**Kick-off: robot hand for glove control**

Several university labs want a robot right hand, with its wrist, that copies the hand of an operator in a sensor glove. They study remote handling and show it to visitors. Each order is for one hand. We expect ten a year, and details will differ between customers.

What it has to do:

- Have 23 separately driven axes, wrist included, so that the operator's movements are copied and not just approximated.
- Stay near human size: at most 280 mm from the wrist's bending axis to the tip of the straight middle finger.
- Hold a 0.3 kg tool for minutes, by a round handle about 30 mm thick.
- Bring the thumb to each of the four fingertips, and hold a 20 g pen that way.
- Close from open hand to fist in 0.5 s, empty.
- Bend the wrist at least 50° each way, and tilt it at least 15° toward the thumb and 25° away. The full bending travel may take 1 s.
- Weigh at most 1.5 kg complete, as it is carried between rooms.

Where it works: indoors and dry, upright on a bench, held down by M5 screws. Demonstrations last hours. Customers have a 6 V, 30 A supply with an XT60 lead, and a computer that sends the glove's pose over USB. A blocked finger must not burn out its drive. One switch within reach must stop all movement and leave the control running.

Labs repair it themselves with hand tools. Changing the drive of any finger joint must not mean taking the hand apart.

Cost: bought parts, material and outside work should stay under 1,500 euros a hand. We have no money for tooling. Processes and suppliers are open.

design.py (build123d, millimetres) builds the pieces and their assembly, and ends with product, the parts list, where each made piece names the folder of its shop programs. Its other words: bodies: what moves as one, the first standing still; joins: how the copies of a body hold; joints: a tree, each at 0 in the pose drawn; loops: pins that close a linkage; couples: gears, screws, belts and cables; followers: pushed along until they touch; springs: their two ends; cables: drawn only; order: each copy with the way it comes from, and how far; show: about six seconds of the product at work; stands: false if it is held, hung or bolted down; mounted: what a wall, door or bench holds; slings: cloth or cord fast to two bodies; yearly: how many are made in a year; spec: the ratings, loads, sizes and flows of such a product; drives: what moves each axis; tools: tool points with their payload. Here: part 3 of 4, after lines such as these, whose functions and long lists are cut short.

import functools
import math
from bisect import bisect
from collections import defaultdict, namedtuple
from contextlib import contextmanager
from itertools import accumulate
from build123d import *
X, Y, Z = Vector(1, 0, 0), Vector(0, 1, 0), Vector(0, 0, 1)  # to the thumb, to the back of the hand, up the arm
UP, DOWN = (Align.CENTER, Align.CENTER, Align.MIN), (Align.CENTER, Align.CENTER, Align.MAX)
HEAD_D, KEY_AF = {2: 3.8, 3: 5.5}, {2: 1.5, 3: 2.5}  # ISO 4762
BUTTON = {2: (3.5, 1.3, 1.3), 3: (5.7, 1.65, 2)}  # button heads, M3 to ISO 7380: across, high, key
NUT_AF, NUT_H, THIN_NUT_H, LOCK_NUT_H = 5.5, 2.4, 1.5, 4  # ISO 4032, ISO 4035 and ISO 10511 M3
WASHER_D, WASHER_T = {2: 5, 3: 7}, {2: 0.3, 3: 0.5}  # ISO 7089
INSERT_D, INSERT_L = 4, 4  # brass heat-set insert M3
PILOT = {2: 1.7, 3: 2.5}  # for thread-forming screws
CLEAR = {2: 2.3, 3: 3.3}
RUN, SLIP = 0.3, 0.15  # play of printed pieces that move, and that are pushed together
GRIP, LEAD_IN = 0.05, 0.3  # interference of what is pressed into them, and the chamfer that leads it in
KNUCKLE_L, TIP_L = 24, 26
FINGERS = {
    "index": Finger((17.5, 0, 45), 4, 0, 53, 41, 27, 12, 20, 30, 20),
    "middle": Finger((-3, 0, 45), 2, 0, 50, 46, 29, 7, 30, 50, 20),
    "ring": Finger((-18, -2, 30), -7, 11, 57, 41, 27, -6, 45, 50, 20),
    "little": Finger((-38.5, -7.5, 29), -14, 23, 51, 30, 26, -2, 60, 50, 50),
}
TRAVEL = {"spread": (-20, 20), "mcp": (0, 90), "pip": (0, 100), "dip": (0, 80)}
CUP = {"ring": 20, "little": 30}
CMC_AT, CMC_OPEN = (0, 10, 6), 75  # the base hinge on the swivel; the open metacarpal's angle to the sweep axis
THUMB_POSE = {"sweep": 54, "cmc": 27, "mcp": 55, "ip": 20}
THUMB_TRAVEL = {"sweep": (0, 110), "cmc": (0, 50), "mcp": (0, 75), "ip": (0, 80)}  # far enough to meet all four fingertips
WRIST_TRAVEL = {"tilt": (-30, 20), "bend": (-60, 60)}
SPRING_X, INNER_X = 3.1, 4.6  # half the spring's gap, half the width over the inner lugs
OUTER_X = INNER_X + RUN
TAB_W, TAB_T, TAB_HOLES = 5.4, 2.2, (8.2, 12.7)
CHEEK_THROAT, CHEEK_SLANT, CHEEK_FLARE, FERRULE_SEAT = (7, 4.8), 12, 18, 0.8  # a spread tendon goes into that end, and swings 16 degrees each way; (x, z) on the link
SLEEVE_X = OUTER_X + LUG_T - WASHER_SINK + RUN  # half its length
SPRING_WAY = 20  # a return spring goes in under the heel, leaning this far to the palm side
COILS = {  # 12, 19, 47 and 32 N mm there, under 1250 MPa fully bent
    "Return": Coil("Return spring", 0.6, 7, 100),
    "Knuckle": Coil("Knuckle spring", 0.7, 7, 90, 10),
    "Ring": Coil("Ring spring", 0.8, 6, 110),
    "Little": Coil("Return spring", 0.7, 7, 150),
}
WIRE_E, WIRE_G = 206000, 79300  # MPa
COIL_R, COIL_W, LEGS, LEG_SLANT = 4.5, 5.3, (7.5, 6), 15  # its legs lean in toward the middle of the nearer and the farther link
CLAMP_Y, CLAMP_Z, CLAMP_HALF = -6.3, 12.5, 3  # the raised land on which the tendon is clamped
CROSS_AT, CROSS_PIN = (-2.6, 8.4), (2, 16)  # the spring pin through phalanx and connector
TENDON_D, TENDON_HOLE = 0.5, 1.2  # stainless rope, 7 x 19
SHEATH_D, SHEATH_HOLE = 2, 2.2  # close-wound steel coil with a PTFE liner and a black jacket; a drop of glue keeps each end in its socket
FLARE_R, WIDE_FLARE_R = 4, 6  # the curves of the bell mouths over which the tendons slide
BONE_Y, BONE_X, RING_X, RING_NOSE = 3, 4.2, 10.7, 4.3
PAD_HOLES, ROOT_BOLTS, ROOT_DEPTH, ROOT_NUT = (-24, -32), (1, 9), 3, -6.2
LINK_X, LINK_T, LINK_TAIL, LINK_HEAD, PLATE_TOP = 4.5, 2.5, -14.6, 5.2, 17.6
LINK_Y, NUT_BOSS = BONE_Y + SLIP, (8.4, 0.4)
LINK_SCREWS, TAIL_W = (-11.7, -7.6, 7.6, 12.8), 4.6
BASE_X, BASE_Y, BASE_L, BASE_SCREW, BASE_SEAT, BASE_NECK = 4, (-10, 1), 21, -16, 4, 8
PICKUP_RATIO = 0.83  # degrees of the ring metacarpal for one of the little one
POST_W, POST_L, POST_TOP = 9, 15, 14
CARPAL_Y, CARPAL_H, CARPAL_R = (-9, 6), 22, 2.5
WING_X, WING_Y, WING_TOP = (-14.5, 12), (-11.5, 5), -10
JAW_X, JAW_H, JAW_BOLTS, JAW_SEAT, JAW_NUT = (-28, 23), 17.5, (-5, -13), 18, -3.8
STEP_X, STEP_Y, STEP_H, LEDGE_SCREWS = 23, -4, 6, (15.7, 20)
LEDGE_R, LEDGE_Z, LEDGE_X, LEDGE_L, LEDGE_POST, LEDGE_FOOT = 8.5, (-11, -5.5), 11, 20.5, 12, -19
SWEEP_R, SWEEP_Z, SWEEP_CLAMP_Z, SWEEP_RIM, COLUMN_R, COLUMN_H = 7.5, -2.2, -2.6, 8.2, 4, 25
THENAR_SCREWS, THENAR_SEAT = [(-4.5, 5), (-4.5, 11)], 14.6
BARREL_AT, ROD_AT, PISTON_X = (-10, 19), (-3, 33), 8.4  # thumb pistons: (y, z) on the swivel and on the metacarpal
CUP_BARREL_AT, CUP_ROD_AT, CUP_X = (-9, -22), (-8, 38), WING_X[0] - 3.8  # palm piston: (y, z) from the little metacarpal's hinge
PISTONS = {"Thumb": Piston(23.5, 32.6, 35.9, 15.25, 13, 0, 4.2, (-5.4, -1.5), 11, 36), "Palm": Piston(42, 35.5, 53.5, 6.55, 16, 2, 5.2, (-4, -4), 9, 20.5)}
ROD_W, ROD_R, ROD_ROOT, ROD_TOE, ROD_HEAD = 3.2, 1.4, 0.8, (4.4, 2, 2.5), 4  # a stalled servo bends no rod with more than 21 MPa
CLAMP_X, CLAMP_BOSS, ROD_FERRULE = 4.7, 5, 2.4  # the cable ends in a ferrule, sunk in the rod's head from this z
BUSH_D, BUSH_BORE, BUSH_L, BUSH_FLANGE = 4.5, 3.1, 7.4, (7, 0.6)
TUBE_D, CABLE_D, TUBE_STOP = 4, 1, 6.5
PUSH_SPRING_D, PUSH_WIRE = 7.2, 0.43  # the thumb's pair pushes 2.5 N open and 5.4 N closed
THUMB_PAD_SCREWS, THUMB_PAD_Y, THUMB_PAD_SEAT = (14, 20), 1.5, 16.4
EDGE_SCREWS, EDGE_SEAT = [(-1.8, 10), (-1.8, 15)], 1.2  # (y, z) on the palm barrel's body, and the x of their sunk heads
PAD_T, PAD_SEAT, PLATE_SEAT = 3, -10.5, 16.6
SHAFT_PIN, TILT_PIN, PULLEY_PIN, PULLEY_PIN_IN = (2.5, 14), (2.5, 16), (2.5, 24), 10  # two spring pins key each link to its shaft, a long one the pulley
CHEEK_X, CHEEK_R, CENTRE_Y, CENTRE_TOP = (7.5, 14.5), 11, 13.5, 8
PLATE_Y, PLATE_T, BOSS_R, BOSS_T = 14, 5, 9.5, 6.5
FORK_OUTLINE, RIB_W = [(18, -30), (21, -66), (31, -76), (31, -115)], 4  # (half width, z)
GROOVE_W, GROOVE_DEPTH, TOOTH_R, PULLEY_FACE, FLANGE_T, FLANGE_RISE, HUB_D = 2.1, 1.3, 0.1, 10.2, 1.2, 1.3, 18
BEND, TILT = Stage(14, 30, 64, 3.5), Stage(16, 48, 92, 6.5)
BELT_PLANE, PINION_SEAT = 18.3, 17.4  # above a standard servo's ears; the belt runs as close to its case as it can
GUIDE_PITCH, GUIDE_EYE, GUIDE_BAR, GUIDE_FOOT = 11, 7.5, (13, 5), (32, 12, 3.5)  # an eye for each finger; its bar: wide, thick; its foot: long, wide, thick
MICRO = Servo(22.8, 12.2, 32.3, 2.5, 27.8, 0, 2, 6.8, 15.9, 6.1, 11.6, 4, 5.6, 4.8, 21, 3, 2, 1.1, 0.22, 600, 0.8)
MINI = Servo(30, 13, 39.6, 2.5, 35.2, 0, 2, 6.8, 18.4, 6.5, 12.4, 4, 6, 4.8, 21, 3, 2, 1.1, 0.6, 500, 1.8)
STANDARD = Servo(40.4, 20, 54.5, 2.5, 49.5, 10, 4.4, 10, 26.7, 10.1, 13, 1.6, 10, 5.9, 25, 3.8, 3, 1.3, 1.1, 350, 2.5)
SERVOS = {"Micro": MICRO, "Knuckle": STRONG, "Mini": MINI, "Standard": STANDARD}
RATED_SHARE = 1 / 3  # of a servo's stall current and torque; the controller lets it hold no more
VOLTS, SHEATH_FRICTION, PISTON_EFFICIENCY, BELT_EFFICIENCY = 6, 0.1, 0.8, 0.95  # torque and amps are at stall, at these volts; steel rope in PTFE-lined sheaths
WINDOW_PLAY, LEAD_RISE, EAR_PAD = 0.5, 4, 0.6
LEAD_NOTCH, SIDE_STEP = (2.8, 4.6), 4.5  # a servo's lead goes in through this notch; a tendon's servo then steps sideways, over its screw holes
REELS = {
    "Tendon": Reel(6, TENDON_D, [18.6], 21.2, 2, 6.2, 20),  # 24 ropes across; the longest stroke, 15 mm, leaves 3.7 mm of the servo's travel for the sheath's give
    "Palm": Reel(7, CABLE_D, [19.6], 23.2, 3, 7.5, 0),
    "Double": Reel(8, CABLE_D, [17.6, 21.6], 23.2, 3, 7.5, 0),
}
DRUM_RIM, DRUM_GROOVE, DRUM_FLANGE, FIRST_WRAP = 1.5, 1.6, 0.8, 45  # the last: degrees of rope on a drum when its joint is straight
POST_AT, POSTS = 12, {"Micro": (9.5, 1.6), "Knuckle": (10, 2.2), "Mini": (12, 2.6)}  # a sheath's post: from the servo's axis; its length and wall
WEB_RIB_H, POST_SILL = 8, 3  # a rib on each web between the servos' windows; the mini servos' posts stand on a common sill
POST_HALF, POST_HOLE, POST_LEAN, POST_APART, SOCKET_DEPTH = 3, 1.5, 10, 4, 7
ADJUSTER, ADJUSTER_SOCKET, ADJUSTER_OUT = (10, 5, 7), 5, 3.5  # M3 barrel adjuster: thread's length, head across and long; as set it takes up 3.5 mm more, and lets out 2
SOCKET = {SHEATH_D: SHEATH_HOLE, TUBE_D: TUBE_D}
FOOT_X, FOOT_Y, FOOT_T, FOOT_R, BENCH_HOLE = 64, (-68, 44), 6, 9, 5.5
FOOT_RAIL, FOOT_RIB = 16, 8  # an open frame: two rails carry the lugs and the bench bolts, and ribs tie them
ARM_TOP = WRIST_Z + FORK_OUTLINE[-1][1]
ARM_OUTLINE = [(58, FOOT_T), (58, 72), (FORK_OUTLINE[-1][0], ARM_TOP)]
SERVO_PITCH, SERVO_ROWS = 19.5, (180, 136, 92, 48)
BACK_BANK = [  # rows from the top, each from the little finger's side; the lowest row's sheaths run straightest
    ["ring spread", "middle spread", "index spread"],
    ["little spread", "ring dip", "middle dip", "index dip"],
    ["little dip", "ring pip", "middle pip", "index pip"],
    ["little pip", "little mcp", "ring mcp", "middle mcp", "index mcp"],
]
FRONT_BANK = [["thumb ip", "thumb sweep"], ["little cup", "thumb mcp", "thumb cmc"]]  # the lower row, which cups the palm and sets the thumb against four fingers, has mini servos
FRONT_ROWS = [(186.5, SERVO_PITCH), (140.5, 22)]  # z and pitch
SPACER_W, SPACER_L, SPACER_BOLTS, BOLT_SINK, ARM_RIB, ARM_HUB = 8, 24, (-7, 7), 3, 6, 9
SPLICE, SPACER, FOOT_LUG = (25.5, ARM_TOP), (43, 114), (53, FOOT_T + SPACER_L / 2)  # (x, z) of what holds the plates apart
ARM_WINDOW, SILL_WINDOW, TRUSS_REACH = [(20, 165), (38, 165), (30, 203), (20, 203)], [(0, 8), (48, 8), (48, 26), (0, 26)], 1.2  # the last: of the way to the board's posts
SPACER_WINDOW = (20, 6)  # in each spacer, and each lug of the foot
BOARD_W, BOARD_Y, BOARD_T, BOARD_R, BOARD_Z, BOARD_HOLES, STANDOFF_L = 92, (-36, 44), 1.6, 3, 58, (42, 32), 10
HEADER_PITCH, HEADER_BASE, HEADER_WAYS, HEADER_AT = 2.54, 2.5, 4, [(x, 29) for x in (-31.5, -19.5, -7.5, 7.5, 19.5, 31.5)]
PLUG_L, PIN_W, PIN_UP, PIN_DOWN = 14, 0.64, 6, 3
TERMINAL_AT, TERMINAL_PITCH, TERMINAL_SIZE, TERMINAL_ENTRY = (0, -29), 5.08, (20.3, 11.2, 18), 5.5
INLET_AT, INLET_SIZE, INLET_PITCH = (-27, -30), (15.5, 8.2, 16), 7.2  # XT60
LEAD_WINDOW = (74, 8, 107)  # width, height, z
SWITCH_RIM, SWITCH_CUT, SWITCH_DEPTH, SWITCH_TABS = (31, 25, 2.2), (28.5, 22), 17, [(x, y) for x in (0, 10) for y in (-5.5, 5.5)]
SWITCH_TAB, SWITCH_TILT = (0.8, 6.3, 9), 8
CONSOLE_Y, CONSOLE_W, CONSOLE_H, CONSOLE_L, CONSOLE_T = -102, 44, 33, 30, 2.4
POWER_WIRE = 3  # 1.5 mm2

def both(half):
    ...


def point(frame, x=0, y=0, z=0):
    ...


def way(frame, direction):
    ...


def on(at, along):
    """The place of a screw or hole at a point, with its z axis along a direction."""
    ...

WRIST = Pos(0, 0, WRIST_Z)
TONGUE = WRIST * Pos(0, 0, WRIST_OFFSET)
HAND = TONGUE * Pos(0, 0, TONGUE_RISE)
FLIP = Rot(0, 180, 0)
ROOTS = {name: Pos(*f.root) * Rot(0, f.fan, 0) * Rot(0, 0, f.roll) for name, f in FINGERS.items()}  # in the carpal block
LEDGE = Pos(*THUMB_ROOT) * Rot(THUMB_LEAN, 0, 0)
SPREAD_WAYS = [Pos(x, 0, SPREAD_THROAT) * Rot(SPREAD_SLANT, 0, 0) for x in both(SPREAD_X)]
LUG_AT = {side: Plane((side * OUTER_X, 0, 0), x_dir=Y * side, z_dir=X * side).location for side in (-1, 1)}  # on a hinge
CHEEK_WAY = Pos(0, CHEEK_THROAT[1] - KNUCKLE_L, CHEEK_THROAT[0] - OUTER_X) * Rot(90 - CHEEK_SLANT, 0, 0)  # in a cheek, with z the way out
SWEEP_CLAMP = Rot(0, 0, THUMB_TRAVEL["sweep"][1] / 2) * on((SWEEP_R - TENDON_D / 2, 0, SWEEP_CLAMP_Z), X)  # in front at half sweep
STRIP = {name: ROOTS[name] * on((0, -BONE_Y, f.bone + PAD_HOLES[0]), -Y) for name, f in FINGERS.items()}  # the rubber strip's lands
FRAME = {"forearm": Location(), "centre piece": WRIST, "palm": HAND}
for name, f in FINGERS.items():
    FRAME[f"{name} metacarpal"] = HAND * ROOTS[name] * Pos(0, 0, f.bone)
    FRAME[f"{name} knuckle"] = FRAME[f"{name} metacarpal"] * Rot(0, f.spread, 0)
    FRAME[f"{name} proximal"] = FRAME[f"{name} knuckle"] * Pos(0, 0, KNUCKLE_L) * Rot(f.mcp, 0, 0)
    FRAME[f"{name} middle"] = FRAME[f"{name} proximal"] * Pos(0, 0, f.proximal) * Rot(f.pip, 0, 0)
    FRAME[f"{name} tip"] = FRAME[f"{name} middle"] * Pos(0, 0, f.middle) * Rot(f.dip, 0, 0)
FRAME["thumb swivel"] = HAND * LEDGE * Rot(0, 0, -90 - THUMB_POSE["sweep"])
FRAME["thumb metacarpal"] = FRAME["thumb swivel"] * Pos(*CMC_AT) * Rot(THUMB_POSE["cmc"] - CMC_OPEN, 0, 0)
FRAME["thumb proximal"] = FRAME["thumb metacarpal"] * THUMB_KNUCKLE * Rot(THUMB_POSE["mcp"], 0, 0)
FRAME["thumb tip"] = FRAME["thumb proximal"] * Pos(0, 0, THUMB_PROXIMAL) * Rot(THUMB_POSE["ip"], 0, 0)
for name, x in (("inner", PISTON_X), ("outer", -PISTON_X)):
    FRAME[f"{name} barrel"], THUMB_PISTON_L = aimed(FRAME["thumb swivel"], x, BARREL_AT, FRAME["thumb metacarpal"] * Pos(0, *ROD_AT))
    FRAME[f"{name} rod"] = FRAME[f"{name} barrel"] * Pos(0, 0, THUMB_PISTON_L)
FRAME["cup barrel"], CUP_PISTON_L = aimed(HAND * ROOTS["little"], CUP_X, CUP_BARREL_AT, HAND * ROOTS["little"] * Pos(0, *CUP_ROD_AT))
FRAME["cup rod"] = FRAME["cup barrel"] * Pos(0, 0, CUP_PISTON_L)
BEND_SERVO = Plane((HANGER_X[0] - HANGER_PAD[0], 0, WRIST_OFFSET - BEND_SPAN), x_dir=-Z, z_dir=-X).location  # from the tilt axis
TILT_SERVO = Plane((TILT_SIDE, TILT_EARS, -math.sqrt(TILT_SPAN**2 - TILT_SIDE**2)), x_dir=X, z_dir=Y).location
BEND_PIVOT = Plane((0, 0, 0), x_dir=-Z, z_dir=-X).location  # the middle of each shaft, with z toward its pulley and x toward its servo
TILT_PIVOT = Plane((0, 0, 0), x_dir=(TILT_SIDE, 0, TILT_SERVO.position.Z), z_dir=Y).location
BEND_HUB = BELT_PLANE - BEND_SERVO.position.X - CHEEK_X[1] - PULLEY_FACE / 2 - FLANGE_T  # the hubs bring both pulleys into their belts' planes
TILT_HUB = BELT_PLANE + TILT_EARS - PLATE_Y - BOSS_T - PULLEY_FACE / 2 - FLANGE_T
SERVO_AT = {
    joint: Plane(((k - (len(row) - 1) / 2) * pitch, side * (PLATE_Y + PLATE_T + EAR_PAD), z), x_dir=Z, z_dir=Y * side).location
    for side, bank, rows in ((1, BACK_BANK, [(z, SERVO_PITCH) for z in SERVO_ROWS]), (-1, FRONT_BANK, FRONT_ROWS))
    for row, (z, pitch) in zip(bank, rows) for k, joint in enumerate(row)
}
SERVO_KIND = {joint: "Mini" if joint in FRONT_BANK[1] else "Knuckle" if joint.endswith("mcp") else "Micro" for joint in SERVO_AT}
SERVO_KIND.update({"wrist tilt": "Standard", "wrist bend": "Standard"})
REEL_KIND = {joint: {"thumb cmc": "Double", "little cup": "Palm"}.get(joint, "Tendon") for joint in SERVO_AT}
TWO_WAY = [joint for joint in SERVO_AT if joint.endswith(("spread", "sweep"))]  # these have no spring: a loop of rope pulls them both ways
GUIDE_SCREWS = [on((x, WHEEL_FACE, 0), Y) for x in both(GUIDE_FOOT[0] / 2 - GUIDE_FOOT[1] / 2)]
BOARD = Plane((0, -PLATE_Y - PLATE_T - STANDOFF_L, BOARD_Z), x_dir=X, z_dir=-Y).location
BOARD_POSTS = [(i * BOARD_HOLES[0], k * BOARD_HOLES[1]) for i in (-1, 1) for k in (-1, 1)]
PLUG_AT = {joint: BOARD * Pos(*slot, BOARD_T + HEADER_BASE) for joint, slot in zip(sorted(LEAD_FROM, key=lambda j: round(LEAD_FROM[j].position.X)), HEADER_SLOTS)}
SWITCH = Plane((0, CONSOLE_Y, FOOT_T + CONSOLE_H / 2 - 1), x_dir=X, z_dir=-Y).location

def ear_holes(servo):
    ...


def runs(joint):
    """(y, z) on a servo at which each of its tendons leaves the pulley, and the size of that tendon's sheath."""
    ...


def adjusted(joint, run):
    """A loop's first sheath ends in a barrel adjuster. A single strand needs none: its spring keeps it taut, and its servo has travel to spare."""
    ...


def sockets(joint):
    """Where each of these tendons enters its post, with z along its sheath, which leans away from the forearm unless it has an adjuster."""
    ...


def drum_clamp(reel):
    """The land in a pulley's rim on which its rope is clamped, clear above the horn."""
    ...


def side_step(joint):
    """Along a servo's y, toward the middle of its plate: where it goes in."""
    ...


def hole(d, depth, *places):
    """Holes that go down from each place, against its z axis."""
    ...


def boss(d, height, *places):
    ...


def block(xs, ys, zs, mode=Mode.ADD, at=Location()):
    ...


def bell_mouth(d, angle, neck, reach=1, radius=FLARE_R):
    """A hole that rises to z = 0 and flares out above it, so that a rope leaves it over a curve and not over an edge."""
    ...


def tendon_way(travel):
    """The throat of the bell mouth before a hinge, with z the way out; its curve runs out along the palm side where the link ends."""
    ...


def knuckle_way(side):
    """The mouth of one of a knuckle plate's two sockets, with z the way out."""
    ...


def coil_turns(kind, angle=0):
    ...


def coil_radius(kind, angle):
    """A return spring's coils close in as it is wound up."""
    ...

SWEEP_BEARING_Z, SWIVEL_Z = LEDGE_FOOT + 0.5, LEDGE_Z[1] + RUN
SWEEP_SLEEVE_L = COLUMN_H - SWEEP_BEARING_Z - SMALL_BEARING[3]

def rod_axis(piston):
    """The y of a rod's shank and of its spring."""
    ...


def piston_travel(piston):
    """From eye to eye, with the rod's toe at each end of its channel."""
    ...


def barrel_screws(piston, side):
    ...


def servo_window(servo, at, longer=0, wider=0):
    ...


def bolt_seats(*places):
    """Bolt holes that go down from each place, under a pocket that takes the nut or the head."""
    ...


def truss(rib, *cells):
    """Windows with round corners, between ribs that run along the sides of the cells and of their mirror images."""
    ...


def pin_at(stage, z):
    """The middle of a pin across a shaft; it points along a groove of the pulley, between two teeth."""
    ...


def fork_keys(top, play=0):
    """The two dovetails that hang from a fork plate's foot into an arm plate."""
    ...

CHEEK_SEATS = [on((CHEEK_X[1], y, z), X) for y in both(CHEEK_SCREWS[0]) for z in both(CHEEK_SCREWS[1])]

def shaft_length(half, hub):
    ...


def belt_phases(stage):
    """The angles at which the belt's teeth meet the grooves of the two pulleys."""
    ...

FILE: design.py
def sheath_posts(joint):
    """In a servo's frame: round-topped posts that hold the sheaths' ends in line with the groove."""
    bore, (long, wall), height = SOCKET[runs(joint)[1]], POSTS[SERVO_KIND[joint]], REELS[REEL_KIND[joint]].top
    with BuildPart() as posts:
        for run, socket in enumerate(sockets(joint)):
            with BuildSketch(Plane(socket)):
                SlotCenterPoint((height, 0), (0, 0), 2 * INSERT_D if adjusted(joint, run) else bore + 2 * wall)
            extrude(amount=2 * long, both=True)
        block((POST_AT, POST_AT + long), both(SERVO_PITCH), (-EAR_PAD, 2 * height), Mode.INTERSECT)
        for run, socket in enumerate(sockets(joint)):
            if adjusted(joint, run):
                hole(INSERT_D, INSERT_L + 0.5, socket * Pos(0, 0, long))
                hole(CLEAR[3], long, socket * Pos(0, 0, long))
            else:
                hole(bore, 2 * SOCKET_DEPTH, socket * Pos(0, 0, long - SOCKET_DEPTH) * FLIP)
                add(socket * Pos(0, 0, 1) * FLIP * bell_mouth(POST_HOLE, 2 * POST_LEAN, SOCKET_DEPTH, radius=WIDE_FLARE_R), mode=Mode.SUBTRACT)
    return posts.part


def web_rib(joint, pitch):
    """In a servo's frame: a rib beside its window, which carries the tendons' moment from the posts back to its far ear."""
    servo, away = SERVOS[SERVO_KIND[joint]], -math.copysign(1, side_step(joint))
    window, far, end = servo.width + WINDOW_PLAY, ear_holes(servo)[0][0], POST_AT + POSTS[SERVO_KIND[joint]][0]
    with BuildPart() as rib:
        with BuildSketch(Plane((0, away * window / 2, -EAR_PAD), x_dir=X, z_dir=-Y)):
            Polygon((far, 0), (end, 0), (POST_AT, WEB_RIB_H), (0, WEB_RIB_H), align=None)
        extrude(amount=pitch - window - SIDE_STEP, dir=Y * away)
    return rib.part


def make_adjuster():
    """Bought: a hollow screw whose knurled head takes a sheath's end."""
    shank, across, long = ADJUSTER
    with BuildPart() as adjuster:
        Cylinder(3 / 2, shank, align=DOWN)
        Cylinder(across / 2, long, align=UP)
        chamfer([adjuster.edges().sort_by(Axis.Z)[k] for k in (0, -1)], LEAD_IN)
        hole(SHEATH_HOLE, ADJUSTER_SOCKET, Pos(0, 0, long))
        Hole(TENDON_HOLE / 2)
    return adjuster.part


def make_arm_plate(side):
    """The back (1) or front (-1) of the forearm, where it stands."""
    outer, bank = side * (PLATE_Y + PLATE_T), sum(BACK_BANK if side > 0 else FRONT_BANK, [])
    seats = [(SERVOS[SERVO_KIND[joint]], SERVO_AT[joint], side_step(joint)) for joint in bank]
    ears = [at * Pos(*ear) for servo, at, _ in seats for ear in ear_holes(servo)]
    right, low, high = TRUSS_REACH * BOARD_HOLES[0], *[BOARD_Z + z for z in both(TRUSS_REACH * BOARD_HOLES[1])]
    with BuildPart() as plate:
        with BuildSketch(Plane.XZ.offset(-outer)):
            Polygon(*ARM_OUTLINE, *[(-x, z) for x, z in reversed(ARM_OUTLINE)], align=None)
        extrude(amount=side * PLATE_T)
        if side < 0:
            middle, (sill_x, sill) = (0, BOARD_Z), SILL_WINDOW[1]
            cells = [ARM_WINDOW, [(-right, high), middle, (right, high)], [middle, (right, low), (right, high)], [(-right, low), (-sill_x, sill), (sill_x, sill), (right, low), middle]]
            extrude(truss(ARM_RIB, *cells), amount=-outer, both=True, mode=Mode.SUBTRACT)
            boss(2 * ARM_HUB, PLATE_T, on((0, outer, BOARD_Z), Y))
            boss(2 * INSERT_D + 2, PLATE_T, *[BOARD * Pos(*post, -STANDOFF_L - PLATE_T) for post in BOARD_POSTS])
            block(both(LEAD_WINDOW[0] / 2), both(outer), (LEAD_WINDOW[2] - LEAD_WINDOW[1] / 2, LEAD_WINDOW[2] + LEAD_WINDOW[1] / 2), Mode.SUBTRACT)
            hole(CLEAR[3], PLATE_T, *[BOARD * Pos(*post, -STANDOFF_L) for post in BOARD_POSTS])
        else:
            extrude(truss(ARM_RIB, SILL_WINDOW), amount=outer, both=True, mode=Mode.SUBTRACT)
        boss(3 * MICRO.hole, EAR_PAD, *[ear * FLIP for ear in ears])
        for servo, at, step in seats:
            servo_window(servo, at * Pos(0, step / 2), wider=SIDE_STEP)
            with Locations(at * Pos(servo.axis, step)):
                Box(2 * LEAD_NOTCH[0], LEAD_NOTCH[1], 2 * servo.down, mode=Mode.SUBTRACT)
        hole(PILOT[2], PLATE_T + EAR_PAD, *ears)
        extrude(Plane.XZ * fork_keys(ARM_TOP, SLIP), amount=abs(outer), both=True, mode=Mode.SUBTRACT)
        bolt_seats(*[on((x, outer, z + dz), Y * side) for half, z in (SPLICE, SPACER, FOOT_LUG) for x in both(half) for dz in SPACER_BOLTS if z + dz < ARM_TOP])
        add([SERVO_AT[joint] * sheath_posts(joint) for joint in bank])
        if side > 0:
            add([SERVO_AT[joint] * web_rib(joint, SERVO_PITCH) for row in BACK_BANK for joint in row[1:-1]])
        else:
            row, (z, pitch) = FRONT_BANK[1], FRONT_ROWS[1]
            add([SERVO_AT[joint] * web_rib(joint, pitch) for joint in row])
            block(both(pitch + (MINI.width + WINDOW_PLAY) / 2), (outer, outer - POST_SILL), (z + POST_AT, z + POST_AT + POSTS["Mini"][0]))
    return plate.part


def make_spacer():
    with BuildPart() as spacer:
        Box(SPACER_W, 2 * PLATE_Y, SPACER_L)
        fillet(spacer.edges().filter_by(Axis.Y), 2)
        with BuildSketch(Plane.YZ):
            SlotOverall(*SPACER_WINDOW)
        extrude(amount=SPACER_W, both=True, mode=Mode.SUBTRACT)
        hole(CLEAR[3], 2 * PLATE_Y, *[on((0, PLATE_Y, z), Y) for z in SPACER_BOLTS])
    return spacer.part

def make_foot():
    x, z = FOOT_LUG
    with BuildPart() as foot:
        with BuildSketch() as outline:
            with Locations((0, sum(FOOT_Y) / 2)):
                RectangleRounded(2 * FOOT_X, FOOT_Y[1] - FOOT_Y[0], FOOT_R)
            with Locations((0, CONSOLE_Y / 2)):
                Rectangle(CONSOLE_W, -CONSOLE_Y)
            with Locations(*[(i * (FOOT_X - FOOT_R), y) for i in (-1, 1) for y in (FOOT_Y[0] + FOOT_R, FOOT_Y[1] - FOOT_R)]):
                Circle(BENCH_HOLE / 2, mode=Mode.SUBTRACT)
            inside, half = FOOT_X - FOOT_RAIL, FOOT_RIB / 2
            windows = [(xs, ys) for xs in ((-inside, -half), (half, inside)) for ys in ((FOOT_Y[0] + FOOT_RIB, -half), (half, FOOT_Y[1] - FOOT_RIB))]
            for (left, right), (front, back) in [*windows, (both(CONSOLE_W / 2 - half), (CONSOLE_Y + FOOT_RIB, FOOT_Y[0]))]:
                with Locations(((left + right) / 2, (front + back) / 2)):
                    RectangleRounded(right - left, back - front, FOOT_R / 2, mode=Mode.SUBTRACT)
        extrude(amount=FOOT_T)
        for side in (-1, 1):  # lugs for the forearm's plates, and their gussets
            block((side * x - SPACER_W / 2, side * x + SPACER_W / 2), both(PLATE_Y), (FOOT_T, FOOT_T + SPACER_L))
            hole(CLEAR[3], 2 * PLATE_Y, *[on((side * x, PLATE_Y, z + dz), Y) for dz in SPACER_BOLTS])
            with BuildSketch(Plane.YZ.offset(side * x)), Locations((0, z)):
                SlotOverall(*SPACER_WINDOW)
            extrude(amount=SPACER_W / 2, both=True, mode=Mode.SUBTRACT)
            with BuildSketch(Plane.XZ):
                root = side * (x - SPACER_W / 2)
                Polygon((root, FOOT_T), (root, FOOT_T + SPACER_L), (root - side * SPACER_L, FOOT_T), align=None)
            extrude(amount=RIB_W / 2, both=True)
        with BuildSketch(Plane.YZ):  # the switch's console
            Polygon((CONSOLE_Y, FOOT_T), (CONSOLE_Y + CONSOLE_L, FOOT_T), (CONSOLE_Y + CONSOLE_T, FOOT_T + CONSOLE_H), (CONSOLE_Y, FOOT_T + CONSOLE_H), align=None)
        extrude(amount=CONSOLE_W / 2, both=True)
        block(both(CONSOLE_W / 2 - CONSOLE_T), (CONSOLE_Y + CONSOLE_T, FOOT_Y[0]), (FOOT_T, FOOT_T + CONSOLE_H), Mode.SUBTRACT)
        block(both(SWITCH_CUT[0] / 2 + 0.1), both(SWITCH_CUT[1] / 2), both(CONSOLE_T), Mode.SUBTRACT, SWITCH)
    return foot.part


# ================================================================ electrics

HEADER_PINS = [((k - (HEADER_WAYS - 1) / 2) * HEADER_PITCH, row * HEADER_PITCH) for k in range(HEADER_WAYS) for row in (-1, 0, 1)]  # signal, plus, ground
TERMINAL_PINS = [((k - 1.5) * TERMINAL_PITCH, 0) for k in range(4)]
INLET_PINS = [(x, 0) for x in both(INLET_PITCH / 2)]


def make_board():
    with BuildPart() as board:
        with BuildSketch():
            with Locations((0, sum(BOARD_Y) / 2)):
                RectangleRounded(BOARD_W, BOARD_Y[1] - BOARD_Y[0], BOARD_R)
            for places, pins, d in ((BOARD_POSTS, [(0, 0)], 3.2), (HEADER_AT, HEADER_PINS, 1), ([TERMINAL_AT], TERMINAL_PINS, 1.3), ([INLET_AT], INLET_PINS, 4.5)):
                with Locations(*places), Locations(*pins):
                    Circle(d / 2, mode=Mode.SUBTRACT)
        extrude(amount=BOARD_T)
    return board.part


def make_header():
    with BuildPart() as header:
        Box(HEADER_WAYS * HEADER_PITCH, 3 * HEADER_PITCH, HEADER_BASE, align=UP)
        with Locations((0, 0, -PIN_DOWN)), Locations(*HEADER_PINS):
            Box(PIN_W, PIN_W, PIN_DOWN + HEADER_BASE + PIN_UP, align=UP)
    return header.part


def make_plug():
    with BuildPart() as plug:
        Box(HEADER_PITCH - 0.1, 3 * HEADER_PITCH, PLUG_L, align=UP)
        chamfer(plug.edges().filter_by(Axis.Z).group_by(Axis.X)[0], 0.6)
        with GridLocations(0, HEADER_PITCH, 1, 3):
            Box(PIN_W - GRIP, PIN_W - GRIP, PIN_UP + 1, align=UP, mode=Mode.SUBTRACT)
    return plug.part


def make_terminal():
    with BuildPart() as terminal:
        Box(*TERMINAL_SIZE, align=UP)
        chamfer(terminal.faces().sort_by(Axis.Z)[-1].edges().filter_by(Axis.X), 5, 2.5)
        boss(0.9, PIN_DOWN + 1, *[Pos(x, y, -PIN_DOWN - 1) for x, y in TERMINAL_PINS])
        hole(4, 3, *[Pos(x, y, TERMINAL_SIZE[2]) for x, y in TERMINAL_PINS])
        hole(POWER_WIRE + 0.4, TERMINAL_SIZE[1] / 2 + 1, *[on((x, -TERMINAL_SIZE[1] / 2, TERMINAL_ENTRY), -Y) for x, _ in TERMINAL_PINS])
    return terminal.part


def make_inlet():
    with BuildPart() as inlet:
        with BuildSketch() as shroud:
            Rectangle(*INLET_SIZE[:2])
            chamfer(shroud.vertices().group_by(Axis.X)[0], 2.6)
        extrude(amount=INLET_SIZE[2])
        with BuildSketch(Plane.XY.offset(INLET_SIZE[2])):
            offset(shroud.sketch, -0.8)
        extrude(amount=-INLET_SIZE[2] / 2, mode=Mode.SUBTRACT)
        boss(3.5, INLET_SIZE[2] - 1, *[Pos(*pin) for pin in INLET_PINS])
        boss(4.3, PIN_DOWN, *[Pos(*pin, -PIN_DOWN) for pin in INLET_PINS])
    return inlet.part


def make_switch_housing():
    (length, width), rim = SWITCH_CUT, SWITCH_RIM[2]
    with BuildPart() as housing:
        Box(*SWITCH_RIM, align=UP)
        fillet(housing.edges().filter_by(Axis.Z), 1)
        Box(length - 0.3, width - 0.3, SWITCH_DEPTH, align=DOWN)
        with BuildSketch(Plane.XZ):  # snap wedges
            Polygon((length / 2 - 0.2, -CONSOLE_T + 0.4), (length / 2 + 0.55, -CONSOLE_T - 0.6), (length / 2 - 0.2, -11), align=None)
            mirror(about=Plane.YZ)
        extrude(amount=0.22 * width, both=True)
        block(both(length / 2 - 1.15), both(width / 2 - 0.85), (-5.6, rim), Mode.SUBTRACT)
        hole(1.3, width - 0.8, on((0, width / 2 - 0.4, rim / 2), Y))
        with Locations((0, 0, -SWITCH_DEPTH)), Locations(*SWITCH_TABS):
            Box(*SWITCH_TAB, align=DOWN)
    return housing.part


def make_switch_rocker():
    reach, rise = SWITCH_CUT[0] / 2 - 1.3, SWITCH_RIM[2] / 2 + 0.3
    with BuildPart() as rocker:
        with BuildSketch(Plane.XZ):
            Circle(reach)
            tip = rise + reach * math.tan(math.radians(SWITCH_TILT))
            Polygon((0, rise), (-reach, tip), (-reach, -2), (reach, -2), (reach, tip), align=None, mode=Mode.INTERSECT)
        extrude(amount=SWITCH_CUT[1] / 2 - 1, both=True)
        boss(1.2, SWITCH_CUT[1] - 0.9, on((0, 0.45 - SWITCH_CUT[1] / 2, 0), Y))
    return rocker.part


# ================================================================ bought fasteners

@functools.cache
def make_screw(size, length, button=False, washer=False):
    lift, (across, high, key) = WASHER_T[size] * washer, BUTTON[size]
    with BuildPart() as screw:
        Cylinder(size / 2, length - lift, align=DOWN)
        chamfer(screw.edges().sort_by(Axis.Z)[0], 0.12 * size)
        with BuildSketch(Plane.XZ):
            if button:
                with BuildLine():
                    crown, rim = (0.6 * key, lift + high), (across / 2, lift + 0.3)
                    Polyline(crown, (0, lift + high), (0, 0), (across / 2, 0), rim)
                    RadiusArc(rim, crown, -size)
                make_face()
            else:
                r, top = HEAD_D[size] / 2, lift + size
                Polygon((0, 0), (r, 0), (r, top - 0.1 * size), (r - 0.1 * size, top), (0, top), align=None)
            if washer:
                Rectangle(WASHER_D[size] / 2, lift, align=Align.MIN)
        revolve(axis=Axis.Z)
        with BuildSketch(Plane.XY.offset(lift + (high if button else size))):
            RegularPolygon((key if button else KEY_AF[size]) / 2, 6, major_radius=False)
        extrude(amount=-key / 2 if button else -0.55 * size, mode=Mode.SUBTRACT)
    return screw.part


def make_hexagon(height):
    """An M3 nut or standoff."""
    with BuildPart() as hexagon:
        Cylinder(0.59 * NUT_AF, height, align=UP)
        chamfer(hexagon.edges().filter_by(GeomType.CIRCLE), 0.08 * NUT_AF)
        with BuildSketch():
            RegularPolygon(NUT_AF / 2, 6, major_radius=False)
        extrude(amount=height, mode=Mode.INTERSECT)
        Hole(3 / 2)
    return hexagon.part


def make_lock_nut():
    with BuildPart() as nut:
        add(make_hexagon(NUT_H))
        with Locations((0, 0, NUT_H)):
            Cone(2.6, 2.2, LOCK_NUT_H - NUT_H, align=UP)
        Hole(3 / 2)
    return nut.part


def make_spring_pin(d, length):
    """ISO 8752, as it sits in its hole: it is sold a fifth larger."""
    wall = d / 5
    with BuildPart() as pin:
        Cylinder(d / 2, length)
        chamfer(pin.edges().filter_by(GeomType.CIRCLE), wall / 2)
        Hole(d / 2 - wall)
        block(both(0.06 * d), (-d, 0), both(length), Mode.SUBTRACT)
    return pin.part


def make_ring(bore, outside, height, align=UP):
    """A bearing's ring, a threaded insert or a ferrule."""
    with BuildPart() as ring:
        Cylinder(outside / 2, height, align=align)
        Hole(bore / 2)
    return ring.part


# ================================================================ the copies, in the order in which they go together

AT, BODIES, STEPS = defaultdict(list), defaultdict(list, forearm=[]), [[]]
JOINS, JOINTS, COUPLES, LOOPS, SPRINGS, DRIVES = [], [], [], [], [], []
TENDON_SERVOS = {}  # for each tendon joint: its servo's two copies


def xyz(vector):
    return [round(v, 4) for v in vector]


def bare_run(angle, start):
    """The length of tendon across a hinge's palm side, from its bell mouth to its clamp."""
    return (point(Rot(angle, 0, 0), 0, CLAMP_Y - TENDON_D / 2, CLAMP_Z - CLAMP_HALF) - start).length


def spread_run(angle):
    """The length of tendon from a metacarpal's shoulder to its cheek."""
    return (point(Rot(0, angle, 0) * Pos(0, 0, KNUCKLE_L) * LUG_AT[1] * CHEEK_WAY, z=1) - point(SPREAD_WAYS[1], z=1)).length


def piston_spans(barrel_at, hinge_at, rod_at, *angles):
    """From a piston's fixed eye to its moving one, at each of these angles of its link."""
    return [point(Pos(*hinge_at) * Rot(a, 0, 0), 0, *rod_at) - Vector(0, *barrel_at) for a in angles]


SPANS = {  # as each piston stands, then at the ends of its link's travel
    "thumb cmc": piston_spans(BARREL_AT, CMC_AT, ROD_AT, *[a - CMC_OPEN for a in (THUMB_POSE["cmc"], *THUMB_TRAVEL["cmc"])]),
    "little cup": piston_spans(CUP_BARREL_AT, (0, 0, 0), CUP_ROD_AT, 0, 0, CUP["little"]),
}


def tendon_pull(joint):
    """A tendon's mean arm about its joint, and how far it is wound in as drawn: from the straight joint or, with two strands, from mid-travel."""
    digit, kind = joint.split()
    low, high = (0, CUP[digit]) if kind == "cup" else (THUMB_TRAVEL if digit == "thumb" else TRAVEL)[kind]
    if joint in SPANS:
        drawn, wide, closed = (span.length for span in SPANS[joint])
        return (wide - closed) / math.radians(high), wide - drawn
    angle = THUMB_POSE[kind] if digit == "thumb" else getattr(FINGERS[digit], kind)
    if kind in ("spread", "sweep"):
        arm = (spread_run(low) - spread_run(high)) / math.radians(high - low) if kind == "spread" else SWEEP_R
        return arm, arm * math.radians(angle - (low + high) / 2)
    start = point(Pos(0, 0, -KNUCKLE_L) * knuckle_way(1), z=-1) if digit in FINGERS and kind == "mcp" else point(tendon_way(high), z=1.5)
    return (bare_run(low, start) - bare_run(high, start)) / math.radians(high), bare_run(low, start) - bare_run(angle, start)


def drum_turn(joint):
    """How far a pulley stands turned from the place where its clamp lies opposite the posts."""
    y = runs(joint)[0][-1][0]
    return math.degrees(tendon_pull(joint)[1] / y) - math.copysign(90 - FIRST_WRAP, y) * (joint not in TWO_WAY)


def coil_torque(kind, angle):
    """N mm of a return spring in a hinge that is bent by this angle."""
    coil = COILS[kind]
    return WIRE_E * coil.wire**4 / (128 * COIL_R * coil_turns(kind)) * math.radians(coil.preload + angle)


def spring_torque(joint):
    """N m that a joint's return springs take from its drive at the end of its travel."""
    digit, kind = joint.split()
    if joint in TWO_WAY:
        return 0
    if joint not in SPANS:
        return coil_torque("Knuckle" if digit in FINGERS and kind == "mcp" else "Return", (TRAVEL if digit in FINGERS else THUMB_TRAVEL)[kind][1]) / 1000
    piston = PISTONS["Thumb" if digit == "thumb" else "Palm"]
    rate = WIRE_G * PUSH_WIRE**4 / (8 * (PUSH_SPRING_D - PUSH_WIRE) ** 3 * piston.coils)
    push = rate * (piston.free - SPANS[joint][-1].length + piston.barrel + ROD_HEAD) * tendon_pull(joint)[0]
    return (2 * push if digit == "thumb" else push + coil_torque("Little", CUP["little"]) + PICKUP_RATIO * coil_torque("Ring", CUP["ring"])) / 1000


def put(piece, body, *places, via=Z, travel=20, join=None, together=False, moves=()):
    """Lists copies of a piece on a body, and the step that brings them in from the side via, or along moves, in their own frame."""
    names = [f"{piece}-{len(AT[piece]) + k + 1}" for k in range(len(places))]
    AT[piece] += places
    BODIES[body] += names
    JOINS.extend([name, *join] for name in names if join)
    if together:
        STEPS[-1][-1]["put"] += names
    elif moves:
        STEPS[-1].append({"put": list(names), "path": [xyz(point(places[0], *move) - places[0].position) for move in moves]})
    else:
        STEPS[-1].append({"put": list(names), "from": xyz(way(places[0], via)), "travel": travel})
    return names[0]


def screw(piece, body, *places):
    return put(piece, body, *places, travel=int(piece.split("x")[-1]) + 2)


@contextmanager
def aside(name, frame, *moves):
    """What is put meanwhile is built as a group, which then comes in along these moves, read from its place outward."""
    STEPS.append([])
    yield
    steps = STEPS.pop()
    STEPS[0].append({"group": name, "steps": steps})
    STEPS[-1].append({"put": ["@" + name], "path": [xyz(point(frame, *move) - frame.position) for move in moves]})


def add_joint(name, near, far, frame, axis, travel=None, pose=0, kind="hinge", **more):
    limits = {"range": [round(end - pose, 2) for end in travel]} if travel else {}
    JOINTS.append({"name": name, "type": kind, "on": near, "moves": far, "at": xyz(frame.position), "axis": xyz(way(frame, axis)), **limits, **more})


def fit_inserts(body, holder, *places, piece="Insert"):
    for place in places:
        put(piece, body, place, travel=8, join=(holder, "press"))  # set hot, so that the plastic flows into its knurl


def fit_clamp(body, holder, land, rope):
    """A screw and washer that pinch a rope, which is looped round the shank, on a brass insert."""
    fit_inserts(body, holder, land, piece="Small insert" if rope == TENDON_D else "Insert")
    screw("Washer button screw M2x4" if rope == TENDON_D else "Washer button screw M3x6", body, land * Pos(0, 0, rope))


def fit_bearing(size, fixed, turning, seat, at):
    put(f"Bearing {size} outer ring", fixed, at, via=-Z, join=(seat, "press"))
    put(f"Bearing {size} inner ring", turning, at, together=True)


LEG_WAY = way(Rot(-LEG_SLANT, 0, 0), Z)  # a hinge comes apart along its spring's nearer leg


def fit_hinge_core(near, far, holder, pivot, angle, kind, arbor=False):
    """The return spring, both legs on the backs of their holes, and the sleeve, in the inner lugs of the copy holder."""
    radius, between = coil_radius(kind, angle), angle + 2 * LEG_SLANT
    coil = pivot * Rot(-LEG_SLANT, 0, 0) * Pos(0, COIL_R - radius, (COIL_R - radius) * math.tan(math.radians(between / 2)))
    piece, way_in, travel = f"{COILS[kind].name} {angle}", way(Rot(between - LEG_SLANT - SPRING_WAY, 0, 0), -Z), 15
    if arbor:
        with aside(f"{far} spring", coil, way_in * travel):
            spring = put(piece, far, coil)
            put("Spring arbor", far, pivot * on((0, 0, 0), X), travel=8)
    else:
        spring = put(piece, far, coil, via=way_in, travel=travel)
    SPRINGS.append({"copy": spring, "from": [near, xyz(point(coil, -COIL_W / 2, radius, -LEGS[0]))], "to": [far, xyz(point(coil * Rot(between, 0, 0), COIL_W / 2, radius, LEGS[1]))]})
    put("Pivot sleeve", far, pivot * on((0, 0, 0), X), join=(holder, "press"))


def fit_lugs(near, far, pivot, lug="Hinge lug", pivot_screw="Washer screw M3x6"):
    for side, place in LUG_AT.items():
        at = pivot * place
        if lug == "Knuckle cheek":
            with aside(f"{near} cheek {side}", at, (0, 0, 8)):
                put(lug, near, at)
                put("Ferrule", near, at * CHEEK_WAY * Pos(0, 0, -FERRULE_SEAT), via=-Y, travel=5)
        else:
            put(lug, near, at, travel=8)
        screw("Forming button screw M2x6", near, *[at * Pos(0, -y, TAB_T) for y in TAB_HOLES])
        screw(pivot_screw, far, at * Pos(0, 0, SLEEVE_X - OUTER_X))


def fit_phalanx(joint, piece, near, far, travel, angle, lug="Hinge lug", spring="Return"):
    frame = FRAME[far]
    pivot = frame * Rot(-angle, 0, 0)
    with aside(far, pivot, LEG_WAY * 25):
        phalanx = put(piece, far, frame)
        with aside(f"{far} connector", frame, (0, 0, -20)):
            connector = put("Connector", far, frame)
            fit_inserts(far, connector, frame * on((0, CLAMP_Y, CLAMP_Z), -Y))
            fit_hinge_core(near, far, connector, pivot, angle, spring, arbor=joint.endswith("mcp"))
        JOINS.append([put("Cross pin", far, frame * on((0, *CROSS_AT), X), travel=25, join=(phalanx, "press")), connector, "press"])
        screw("Button screw M3x4" if joint.endswith("mcp") else "Socket screw M3x4", far, frame * on((0, CLAMP_Y - TENDON_D, CLAMP_Z), -Y))
    add_joint(joint, near, far, frame, X, travel, angle)
    fit_lugs(near, far, pivot, lug)


def bone_body(finger):
    return f"{finger} metacarpal" if finger in CUP else "palm"


def giving_way(name):
    """A finger spreads all the way only when those on each side of it have gone that way too."""
    order, (low, high) = list(FINGERS), TRAVEL["spread"]
    return {f"{other} spread": (high - 2 * k if k < order.index(name) else low) - FINGERS[other].spread for k, other in enumerate(order) if other != name}


def fit_finger(name):
    f, bone, knuckle, root = FINGERS[name], bone_body(name), f"{name} knuckle", HAND * ROOTS[name]
    put(f"{name.title()} metacarpal", bone, FRAME[f"{name} metacarpal"])
    if name in CUP:
        with aside(f"{name} base", root * FLIP, LEG_WAY * 20):
            fit_hinge_core(bone, "palm", put("Metacarpal base", "palm", root), root * FLIP, 0, name.title())
        fit_lugs(bone, "palm", root * FLIP, pivot_screw="Washer button screw M3x6")
        add_joint(f"{name} cup", "palm", bone, root, X, (0, CUP[name]))
    at, front = FRAME[knuckle], -LINK_Y - LINK_T
    link = put("Knuckle link", knuckle, at, via=Y)
    bush = put("Spread bush", knuckle, at * on((0, -front, 0), -Y), via=-Z, join=(link, "press"))
    put("Knuckle plate", knuckle, at, via=-Y, join=(bush, "press"))
    screw("Forming screw M2x12", knuckle, *[at * on((0, front, z), -Y) for z in LINK_SCREWS])
    screw("Socket screw M3x16", knuckle, at * on((0, -front, 0), Y))
    put("Lock nut", knuckle, at * on((0, front - NUT_BOSS[1], 0), -Y), travel=8)
    add_joint(f"{name} spread", bone, knuckle, at, Y, TRAVEL["spread"], f.spread, after=giving_way(name))
    fit_phalanx(f"{name} mcp", f"Proximal phalanx {f.proximal}", knuckle, f"{name} proximal", TRAVEL["mcp"], f.mcp, "Knuckle cheek", "Knuckle")
    fit_phalanx(f"{name} pip", f"Middle phalanx {f.middle}", f"{name} proximal", f"{name} middle", TRAVEL["pip"], f.pip)
    fit_phalanx(f"{name} dip", "Fingertip", f"{name} middle", f"{name} tip", TRAVEL["dip"], f.dip)


def fit_piston(name, kind, near, far, side, spans):
    """side: the way along its own x in which it stands off its links."""
    barrel, rod, piston = f"{name} barrel", f"{name} rod", PISTONS[kind]
    base, head, body = FRAME[barrel], FRAME[rod], FRAME[barrel] * Pos(0, piston.back, 0)
    title = "Palm barrel" if kind == "Palm" else f"{name.title()} thumb barrel"
    eyes = [(link, frame * on((-side * (PISTON_X - INNER_X), 0, 0), X * side)) for link, frame in ((near, base), (far, head))]
    with aside(f"{name} piston", base, (25 * side, 0, 0)):
        put(title, barrel, base)
        with aside(rod, base, (10 * side, 0, 0)):  # the spring is held back against the rod's head until the lid is on
            put("Outer thumb rod" if name == "outer" else f"{kind} rod", rod, head)
            spring = put(f"{kind} spring", rod, base * Pos(0, rod_axis(piston), piston.barrel), via=-Z, travel=piston.rod)
        put(f"{title} lid", barrel, base, via=X * side, travel=10)
        screw("Forming screw M2x6", barrel, *[base * seat for seat in barrel_screws(piston, side)])
        put("Cable ferrule", rod, head * Pos(0, piston.clamp[0], ROD_FERRULE), travel=6)
        screw("Forming button screw M2x5", rod, head * on((side * (5 + CABLE_D / 2), *piston.clamp), X * side))
        for link, eye in eyes:
            put("Pivot bush", link, eye, travel=10)
        if kind == "Palm":
            put("Edge pad", barrel, body, via=-X)
            screw("Forming screw M2x10", barrel, *[body * on((EDGE_SEAT, *spot), X) for spot in EDGE_SCREWS])
    for link, eye in eyes:  # a low head where a pad lies close over it
        screw("Button screw M3x12" if link in ("thumb metacarpal", "palm") else "Socket screw M3x12", link, eye * Pos(0, 0, BUSH_L + BUSH_FLANGE[1]))
    add_joint(f"{name} piston swing", near, barrel, base, X, [math.degrees(math.asin(spans[0].normalized().cross(end.normalized()).X)) for end in spans[1:]])
    add_joint(f"{name} piston", barrel, rod, base, Z, piston_travel(piston), spans[0].length, "slide")
    LOOPS.append({"between": [rod, far], "at": xyz(head.position), "axis": xyz(way(head, X))})
    SPRINGS.append({"copy": spring, "from": [barrel, xyz(point(base, 0, rod_axis(piston), piston.barrel))], "to": [rod, xyz(point(head, 0, rod_axis(piston), -ROD_HEAD))]})


def fit_thumb():
    swivel, bone, ledge = "thumb swivel", "thumb metacarpal", HAND * LEDGE
    base, link = FRAME[swivel], FRAME[bone]
    seat = put("Thumb ledge", "palm", HAND)
    fit_bearing(623, "palm", swivel, seat, ledge * Pos(0, 0, SWEEP_BEARING_Z))
    put("Sweep bush", "palm", ledge * Pos(0, 0, LEDGE_Z[1]), travel=8, join=(seat, "press"))
    with aside(swivel, base, (0, 0, 20)):
        drum = put("Thumb swivel", swivel, base)
        put("Sweep sleeve", swivel, base * Pos(0, 0, COLUMN_H), travel=SWEEP_SLEEVE_L + 2, join=(drum, "press"))
        fit_clamp(swivel, drum, base * SWEEP_CLAMP, TENDON_D)  # the two strands are one rope
        fit_inserts(swivel, drum, *[base * on((side * INNER_X, *BARREL_AT), X * side) for side in (-1, 1)])
    screw("Socket screw M3x50", swivel, base * on((0, 0, SWEEP_BEARING_Z), -Z))
    put("Lock nut", swivel, base * Pos(0, 0, COLUMN_H), travel=8)
    with aside(bone, link, (0, 0, 20)):
        holder = put("Thumb metacarpal", bone, link)
        fit_inserts(bone, holder, *[link * on((side * INNER_X, *ROD_AT), X * side) for side in (-1, 1)])
        for joint, piece, near, far, lug in (("mcp", "Thumb phalanx", bone, "thumb proximal", "Thumb cheek"), ("ip", "Thumb tip", "thumb proximal", "thumb tip", "Hinge lug")):
            fit_phalanx(f"thumb {joint}", piece, near, far, THUMB_TRAVEL[joint], THUMB_POSE[joint], lug)
    put("Pivot sleeve", bone, link * on((0, 0, 0), X), join=(holder, "press"))
    for name, side in (("inner", 1), ("outer", -1)):
        screw("Washer screw M3x6", bone, link * on((side * SLEEVE_X, 0, 0), X * side))
        fit_piston(name, "Thumb", swivel, bone, side, SPANS["thumb cmc"])
        put(f"{name.title()} thumb pad", bone, link * Rot(0, 0, 180), via=-X * side)
        screw("Forming screw M2x16", bone, *[link * on((side * THUMB_PAD_SEAT, THUMB_PAD_Y, z), X * side) for z in THUMB_PAD_SCREWS])
    add_joint("thumb sweep", "palm", swivel, base, -Z, THUMB_TRAVEL["sweep"], THUMB_POSE["sweep"])
    add_joint("thumb cmc", swivel, bone, link, X, THUMB_TRAVEL["cmc"], THUMB_POSE["cmc"])


def fit_hand():
    carpal, little = put("Carpal block", "palm", HAND), HAND * ROOTS["little"]
    fit_inserts("palm", carpal, little * on((WING_X[0], *CUP_BARREL_AT), -X))
    for name in reversed(FINGERS):
        root = HAND * ROOTS[name]
        with aside(f"{name} finger", root, *([(0, -18, 0), (0, 0, 100)] if name in CUP else [(0, 0, 17), (30, 0, 60)])):
            fit_finger(name)
            if name == "little":
                fit_inserts("little metacarpal", "Little metacarpal-1", little * on((WING_X[0], *CUP_ROD_AT), -X))
        if name in CUP:
            screw("Forming screw M3x10", "palm", root * on((0, BASE_SEAT, BASE_SCREW), Y))
        else:
            put("Nut", "palm", *[root * on((0, ROOT_NUT, z), -Y) for z in ROOT_BOLTS], travel=6)
            screw("Socket screw M3x12", "palm", *[root * on((0, BONE_Y, z), Y) for z in ROOT_BOLTS])
    put("Return strip", "ring metacarpal", HAND * STRIP["ring"])
    for pad, frame, names in (("Little pad", FRAME["little metacarpal"], ["little"]), ("Ring pad", FRAME["ring metacarpal"], ["ring"]), ("Dome pad", HAND, ["middle", "index"])):
        put(pad, bone_body(names[0]), frame, via=-Y, travel=12)
        for name in names:
            body, at = bone_body(name), FRAME[f"{name} metacarpal"]
            fit_inserts(body, put("Plate post", body, at, via=Y), *[at * on((0, POST_TOP, z), Y) for z in PAD_HOLES])
            screw("Forming screw M3x20", body, *[at * on((0, PAD_SEAT, z), -Y) for z in PAD_HOLES])
            put("Back plate", body, at * Rot(0, 0, 180), via=-Y)
            screw("Button screw M3x6", body, *[at * on((0, PLATE_SEAT, z), Y) for z in PAD_HOLES])
    fit_piston("cup", "Palm", "palm", "little metacarpal", -1, SPANS["little cup"])


def mount_thumb():
    """It follows the jaws' bolts, whose heads its boss covers."""
    with aside("thumb", HAND, (40, 0, 0)):
        fit_thumb()
    screw("Forming screw M2x12", "palm", *[HAND * on((x, CARPAL_Y[0], STEP_H / 2), -Y) for x in LEDGE_SCREWS])
    put("Thenar pad", "thumb swivel", FRAME["thumb swivel"] * Rot(0, 0, 90), via=-Y, travel=12)
    screw("Forming screw M2x14", "thumb swivel", *[FRAME["thumb swivel"] * on((THENAR_SEAT, *spot), X) for spot in THENAR_SCREWS])


def fit_servo(joint, body, at, ear_screw, step=0, turn=0):
    """A servo on a body, with its output as a body of its own; gives the two copies."""
    kind, servo = SERVO_KIND[joint], SERVOS[SERVO_KIND[joint]]
    moves = [(0, step, 0), (0, 0, servo.down + 5)] if step else ()
    copies = put(f"{kind} servo", body, at, travel=servo.down + 5, moves=moves), put(f"{kind} servo output", f"{joint} pulley", at * Rot(0, 0, turn), together=True)
    screw(ear_screw, body, *[at * Pos(*ear, servo.ear_t) for ear in ear_holes(servo)])
    add_joint(f"{joint} servo", body, f"{joint} pulley", at, Z)
    return list(copies)


def add_drive(joint, copies, ratio, efficiency, springs=0):
    """Its ratings are what is left for the work once the return springs are wound."""
    servo = SERVOS[SERVO_KIND[joint]]
    stall = servo.torque * abs(ratio) * efficiency
    DRIVES.append({"joint": joint, "by": copies, "rated": round(RATED_SHARE * stall - springs, 3), "peak": round(stall - springs, 3), "speed": round(servo.speed / abs(ratio))})


def fit_bank(bank, plate):
    for joint in sum(bank, []):
        if joint in TWO_WAY:
            fit_inserts("forearm", plate, adjuster_seat(joint))
    for joint in sum(bank, []):
        TENDON_SERVOS[joint] = fit_servo(joint, "forearm", SERVO_AT[joint], "Forming screw M2x8", side_step(joint), drum_turn(joint))
    for joint in sum(bank, []):
        at, body, reel = SERVO_AT[joint], f"{joint} pulley", REELS[REEL_KIND[joint]]
        turned = at * Rot(0, 0, drum_turn(joint))
        put(f"{SERVO_KIND[joint]} servo horn", body, turned, travel=8)
        with aside(body, at, (0, 0, 15)):  # two strands are one rope, clamped at its middle
            fit_clamp(body, put(f"{REEL_KIND[joint]} pulley", body, turned), turned * drum_clamp(reel), reel.rope)
        screw("Socket screw M2x10" if reel.rope == TENDON_D else "Socket screw M2x12", body, at * Pos(0, 0, reel.top))


def adjuster_seat(joint):
    return SERVO_AT[joint] * sockets(joint)[0] * Pos(0, 0, POSTS[SERVO_KIND[joint]][0])


def fit_adjusters():
    """Each is screwed out until its loop is taut, and locked by its nut."""
    for joint in TWO_WAY:
        seat = adjuster_seat(joint)
        with aside(f"{joint} adjuster", seat, (0, 0, ADJUSTER[0] - ADJUSTER_OUT + 1)):
            put("Adjuster", "forearm", seat * Pos(0, 0, ADJUSTER_OUT))
            put("Thin nut", "forearm", seat, via=-Z, travel=ADJUSTER[0])


def fit_belt_drive(joint, near, far, link, copies, servo_at, pivot, half, hub, stage, link_pin):
    """link: the copy that is pinned to the shaft, by two of the piece link_pin."""
    name, foot = joint.split()[1].title(), pivot * Pos(0, 0, -half)
    shaft = put(f"{name} shaft", far, foot * Rot(0, 0, belt_phases(stage)[0]), via=-Z, travel=shaft_length(half, hub) + 5)
    for z in both(stage.pins):
        JOINS.append([put(link_pin, far, pivot * pin_at(stage, z), travel=25, join=(shaft, "press")), link, "press"])
    wheel = put(f"{name} pulley", far, pivot * Pos(0, 0, half), travel=25)
    JOINS.append([put("Pulley pin", far, foot * pin_at(stage, shaft_length(half, hub) - PULLEY_PIN_IN), travel=40, join=(shaft, "press")), wheel, "press"])
    for end in (foot * FLIP, foot * Pos(0, 0, shaft_length(half, hub))):
        screw("Washer screw M3x6", far, end)
    turned = Plane(servo_at.position, x_dir=way(pivot, X), z_dir=way(pivot, Z)).location * Rot(0, 0, belt_phases(stage)[1])
    pinion = put(f"{name} pinion", f"{joint} pulley", turned, travel=10, join=(copies[1], "press"))  # it sits on the spline
    screw("Socket screw M3x6", f"{joint} pulley", servo_at * Pos(0, 0, PINION_SEAT))
    belt = put(f"{name} belt", near, pivot * Pos(0, 0, half + hub + FLANGE_T + PULLEY_FACE / 2))
    STEPS[-1][-1] = {"put": [belt], "in_place": "wound"}  # it is laid round the wheel and goes on with the pinion
    COUPLES.append({"follows": f"{joint} servo", "drive": joint, "between": [pinion, wheel], "belt": belt})
    add_drive(joint, copies, stage.wheel / stage.pinion, BELT_EFFICIENCY)


def fit_bolts(*spots):
    """Through both plates, at each (x, z)."""
    put("Nut", "forearm", *[on((x, PLATE_Y + PLATE_T - BOLT_SINK, z), Y) for x, z in spots], travel=6)
    screw("Socket screw M3x35", "forearm", *[on((x, BOLT_SINK - PLATE_Y - PLATE_T, z), -Y) for x, z in spots])

def fit_wrist():
    centre = "centre piece"
    with aside("back fork", WRIST, (0, 30, 0)):
        fork = put("Fork plate", "forearm", WRIST)
        fit_bearing(686, "forearm", centre, fork, WRIST * on((0, PLATE_Y + BOSS_T, 0), -Y))
        fit_inserts("forearm", fork, *[WRIST * TILT_SERVO * on((*ear, STANDARD.ear_t), -Z) for ear in ear_holes(STANDARD)])
        tilt = [put("Standard servo", "forearm", WRIST * TILT_SERVO, via=-Z, travel=25), put("Standard servo output", "wrist tilt pulley", WRIST * TILT_SERVO, together=True)]
        screw("Washer screw M3x8", "forearm", *[WRIST * TILT_SERVO * on((*ear, 0), -Z) for ear in ear_holes(STANDARD)])
        add_joint("wrist tilt servo", "forearm", "wrist tilt pulley", WRIST * TILT_SERVO, Z)
    with aside(centre, WRIST, (0, -40, 0)):
        hub = put("Centre piece", centre, WRIST)
        cheek = put("Wrist cheek", centre, WRIST, via=X, travel=8)
        screw("Forming button screw M3x12", centre, *[WRIST * seat for seat in CHEEK_SEATS])
        for side, seat in ((-1, hub), (1, cheek)):
            fit_bearing(686, centre, "palm", seat, TONGUE * on((side * CHEEK_X[1], 0, 0), -X * side))
        fit_inserts(centre, hub, *[WRIST * BEND_SERVO * Pos(*ear) for ear in ear_holes(STANDARD)])
        bend = fit_servo("wrist bend", centre, WRIST * BEND_SERVO, "Washer screw M3x8")
        tongue = put("Tongue", "palm", TONGUE, travel=25)
        fit_belt_drive("wrist bend", centre, "palm", tongue, bend, WRIST * BEND_SERVO, TONGUE * BEND_PIVOT, CHEEK_X[1], BEND_HUB, BEND, "Shaft pin")
    with aside("front fork", WRIST, (0, -30, 0)):
        fit_bearing(686, "forearm", centre, put("Fork plate", "forearm", WRIST * Rot(0, 0, 180)), WRIST * on((0, -PLATE_Y - BOSS_T, 0), Y))
    fit_bolts(*[(x, SPLICE[1] + SPACER_BOLTS[1]) for x in both(SPLICE[0])])
    fit_belt_drive("wrist tilt", "forearm", centre, hub, tilt, WRIST * TILT_SERVO, WRIST * TILT_PIVOT, PLATE_Y + BOSS_T, TILT_HUB, TILT, "Tilt pin")
    put("Sheath guide", centre, WRIST, via=Y, travel=8)
    screw("Forming screw M3x10", centre, *[WRIST * seat * Pos(0, 0, GUIDE_FOOT[2]) for seat in GUIDE_SCREWS])
    add_joint("wrist tilt", "forearm", centre, WRIST, Y, WRIST_TRAVEL["tilt"])
    add_joint("wrist bend", centre, "palm", TONGUE, X, WRIST_TRAVEL["bend"])


def fit_board():
    top = BOARD * Pos(0, 0, BOARD_T)
    with aside("board", BOARD, (0, 0, 20)):
        board = put("Controller board", "forearm", BOARD)
        for piece, places in (("Servo header", HEADER_AT), ("Switch terminal", [TERMINAL_AT]), ("Power inlet", [INLET_AT])):
            put(piece, "forearm", *[top * Pos(*spot) for spot in places], travel=8, join=(board, "solder"))
    screw("Socket screw M3x6", "forearm", *[top * Pos(*post) for post in BOARD_POSTS])
    for k, at in enumerate(PLUG_AT.values()):
        put("Servo plug", "forearm", at, travel=10, join=(f"Servo header-{k // HEADER_WAYS + 1}", "press"))  # its spring contacts grip the pins


put("Foot", "forearm", Location())
with aside("back of the forearm", Location(), (0, 30, 0)):
    fit_bank(BACK_BANK, put("Back arm plate", "forearm", Location()))
put("Spacer", "forearm", *[Pos(x, 0, z) for half, z in (SPLICE, SPACER) for x in both(half)], via=-Y)
with aside("front of the forearm", Location(), (0, -30, 0)):
    fit_bank(FRONT_BANK, put("Front arm plate", "forearm", Location()))
    put("Standoff", "forearm", *[BOARD * Pos(*post, -STANDOFF_L) for post in BOARD_POSTS])
    screw("Socket screw M3x8", "forearm", *[BOARD * on((*post, -STANDOFF_L - PLATE_T), -Z) for post in BOARD_POSTS])
fit_bolts(*[(x, z + dz) for half, z in (SPLICE, SPACER, FOOT_LUG) for x in both(half) for dz in SPACER_BOLTS if z + dz < ARM_TOP])
fit_wrist()
fit_adjusters()
fit_board()
put("Switch housing", "forearm", SWITCH, travel=30, join=("Foot-1", "snap"))
put("Switch rocker", "rocker", SWITCH * Pos(0, 0, SWITCH_RIM[2] / 2) * Rot(0, SWITCH_TILT, 0), together=True)
add_joint("power switch", "forearm", "rocker", SWITCH * Pos(0, 0, SWITCH_RIM[2] / 2), Y, both(SWITCH_TILT), SWITCH_TILT, holds_by=["Switch rocker-1", "Switch housing-1"])
put("Nut", "palm", *[HAND * on((JAW_NUT, 0, z), -X) for z in JAW_BOLTS], travel=6)
with aside("hand", HAND, (0, 0, 30)):
    fit_hand()
screw("Socket screw M3x25", "palm", *[HAND * on((JAW_SEAT, 0, z), X) for z in JAW_BOLTS])
mount_thumb()


# ================================================================ tendons, sheaths and leads

CABLES, PASSED = [], {}  # for each tendon joint: the share of the pull that gets through its sheath


def via(body, frame, at, along=Z):
    """A point of a cable; where nothing guides the cable, along is None."""
    return [body, xyz(point(frame, *at)), None if along is None else xyz(way(frame, along))]


def fixed(at, along=Z):
    return via("forearm", Location(), at, along)


def faired(route):
    """Where a sheath is free, it heads along the arc through the points before and after."""
    for before, spot, after in zip(route, route[1:], route[2:]):
        a, b = Vector(spot[1]) - Vector(before[1]), Vector(after[1]) - Vector(spot[1])
        spot[2] = spot[2] or xyz((a * (b.length / a.length) + b * (a.length / b.length)).normalized())
    return route
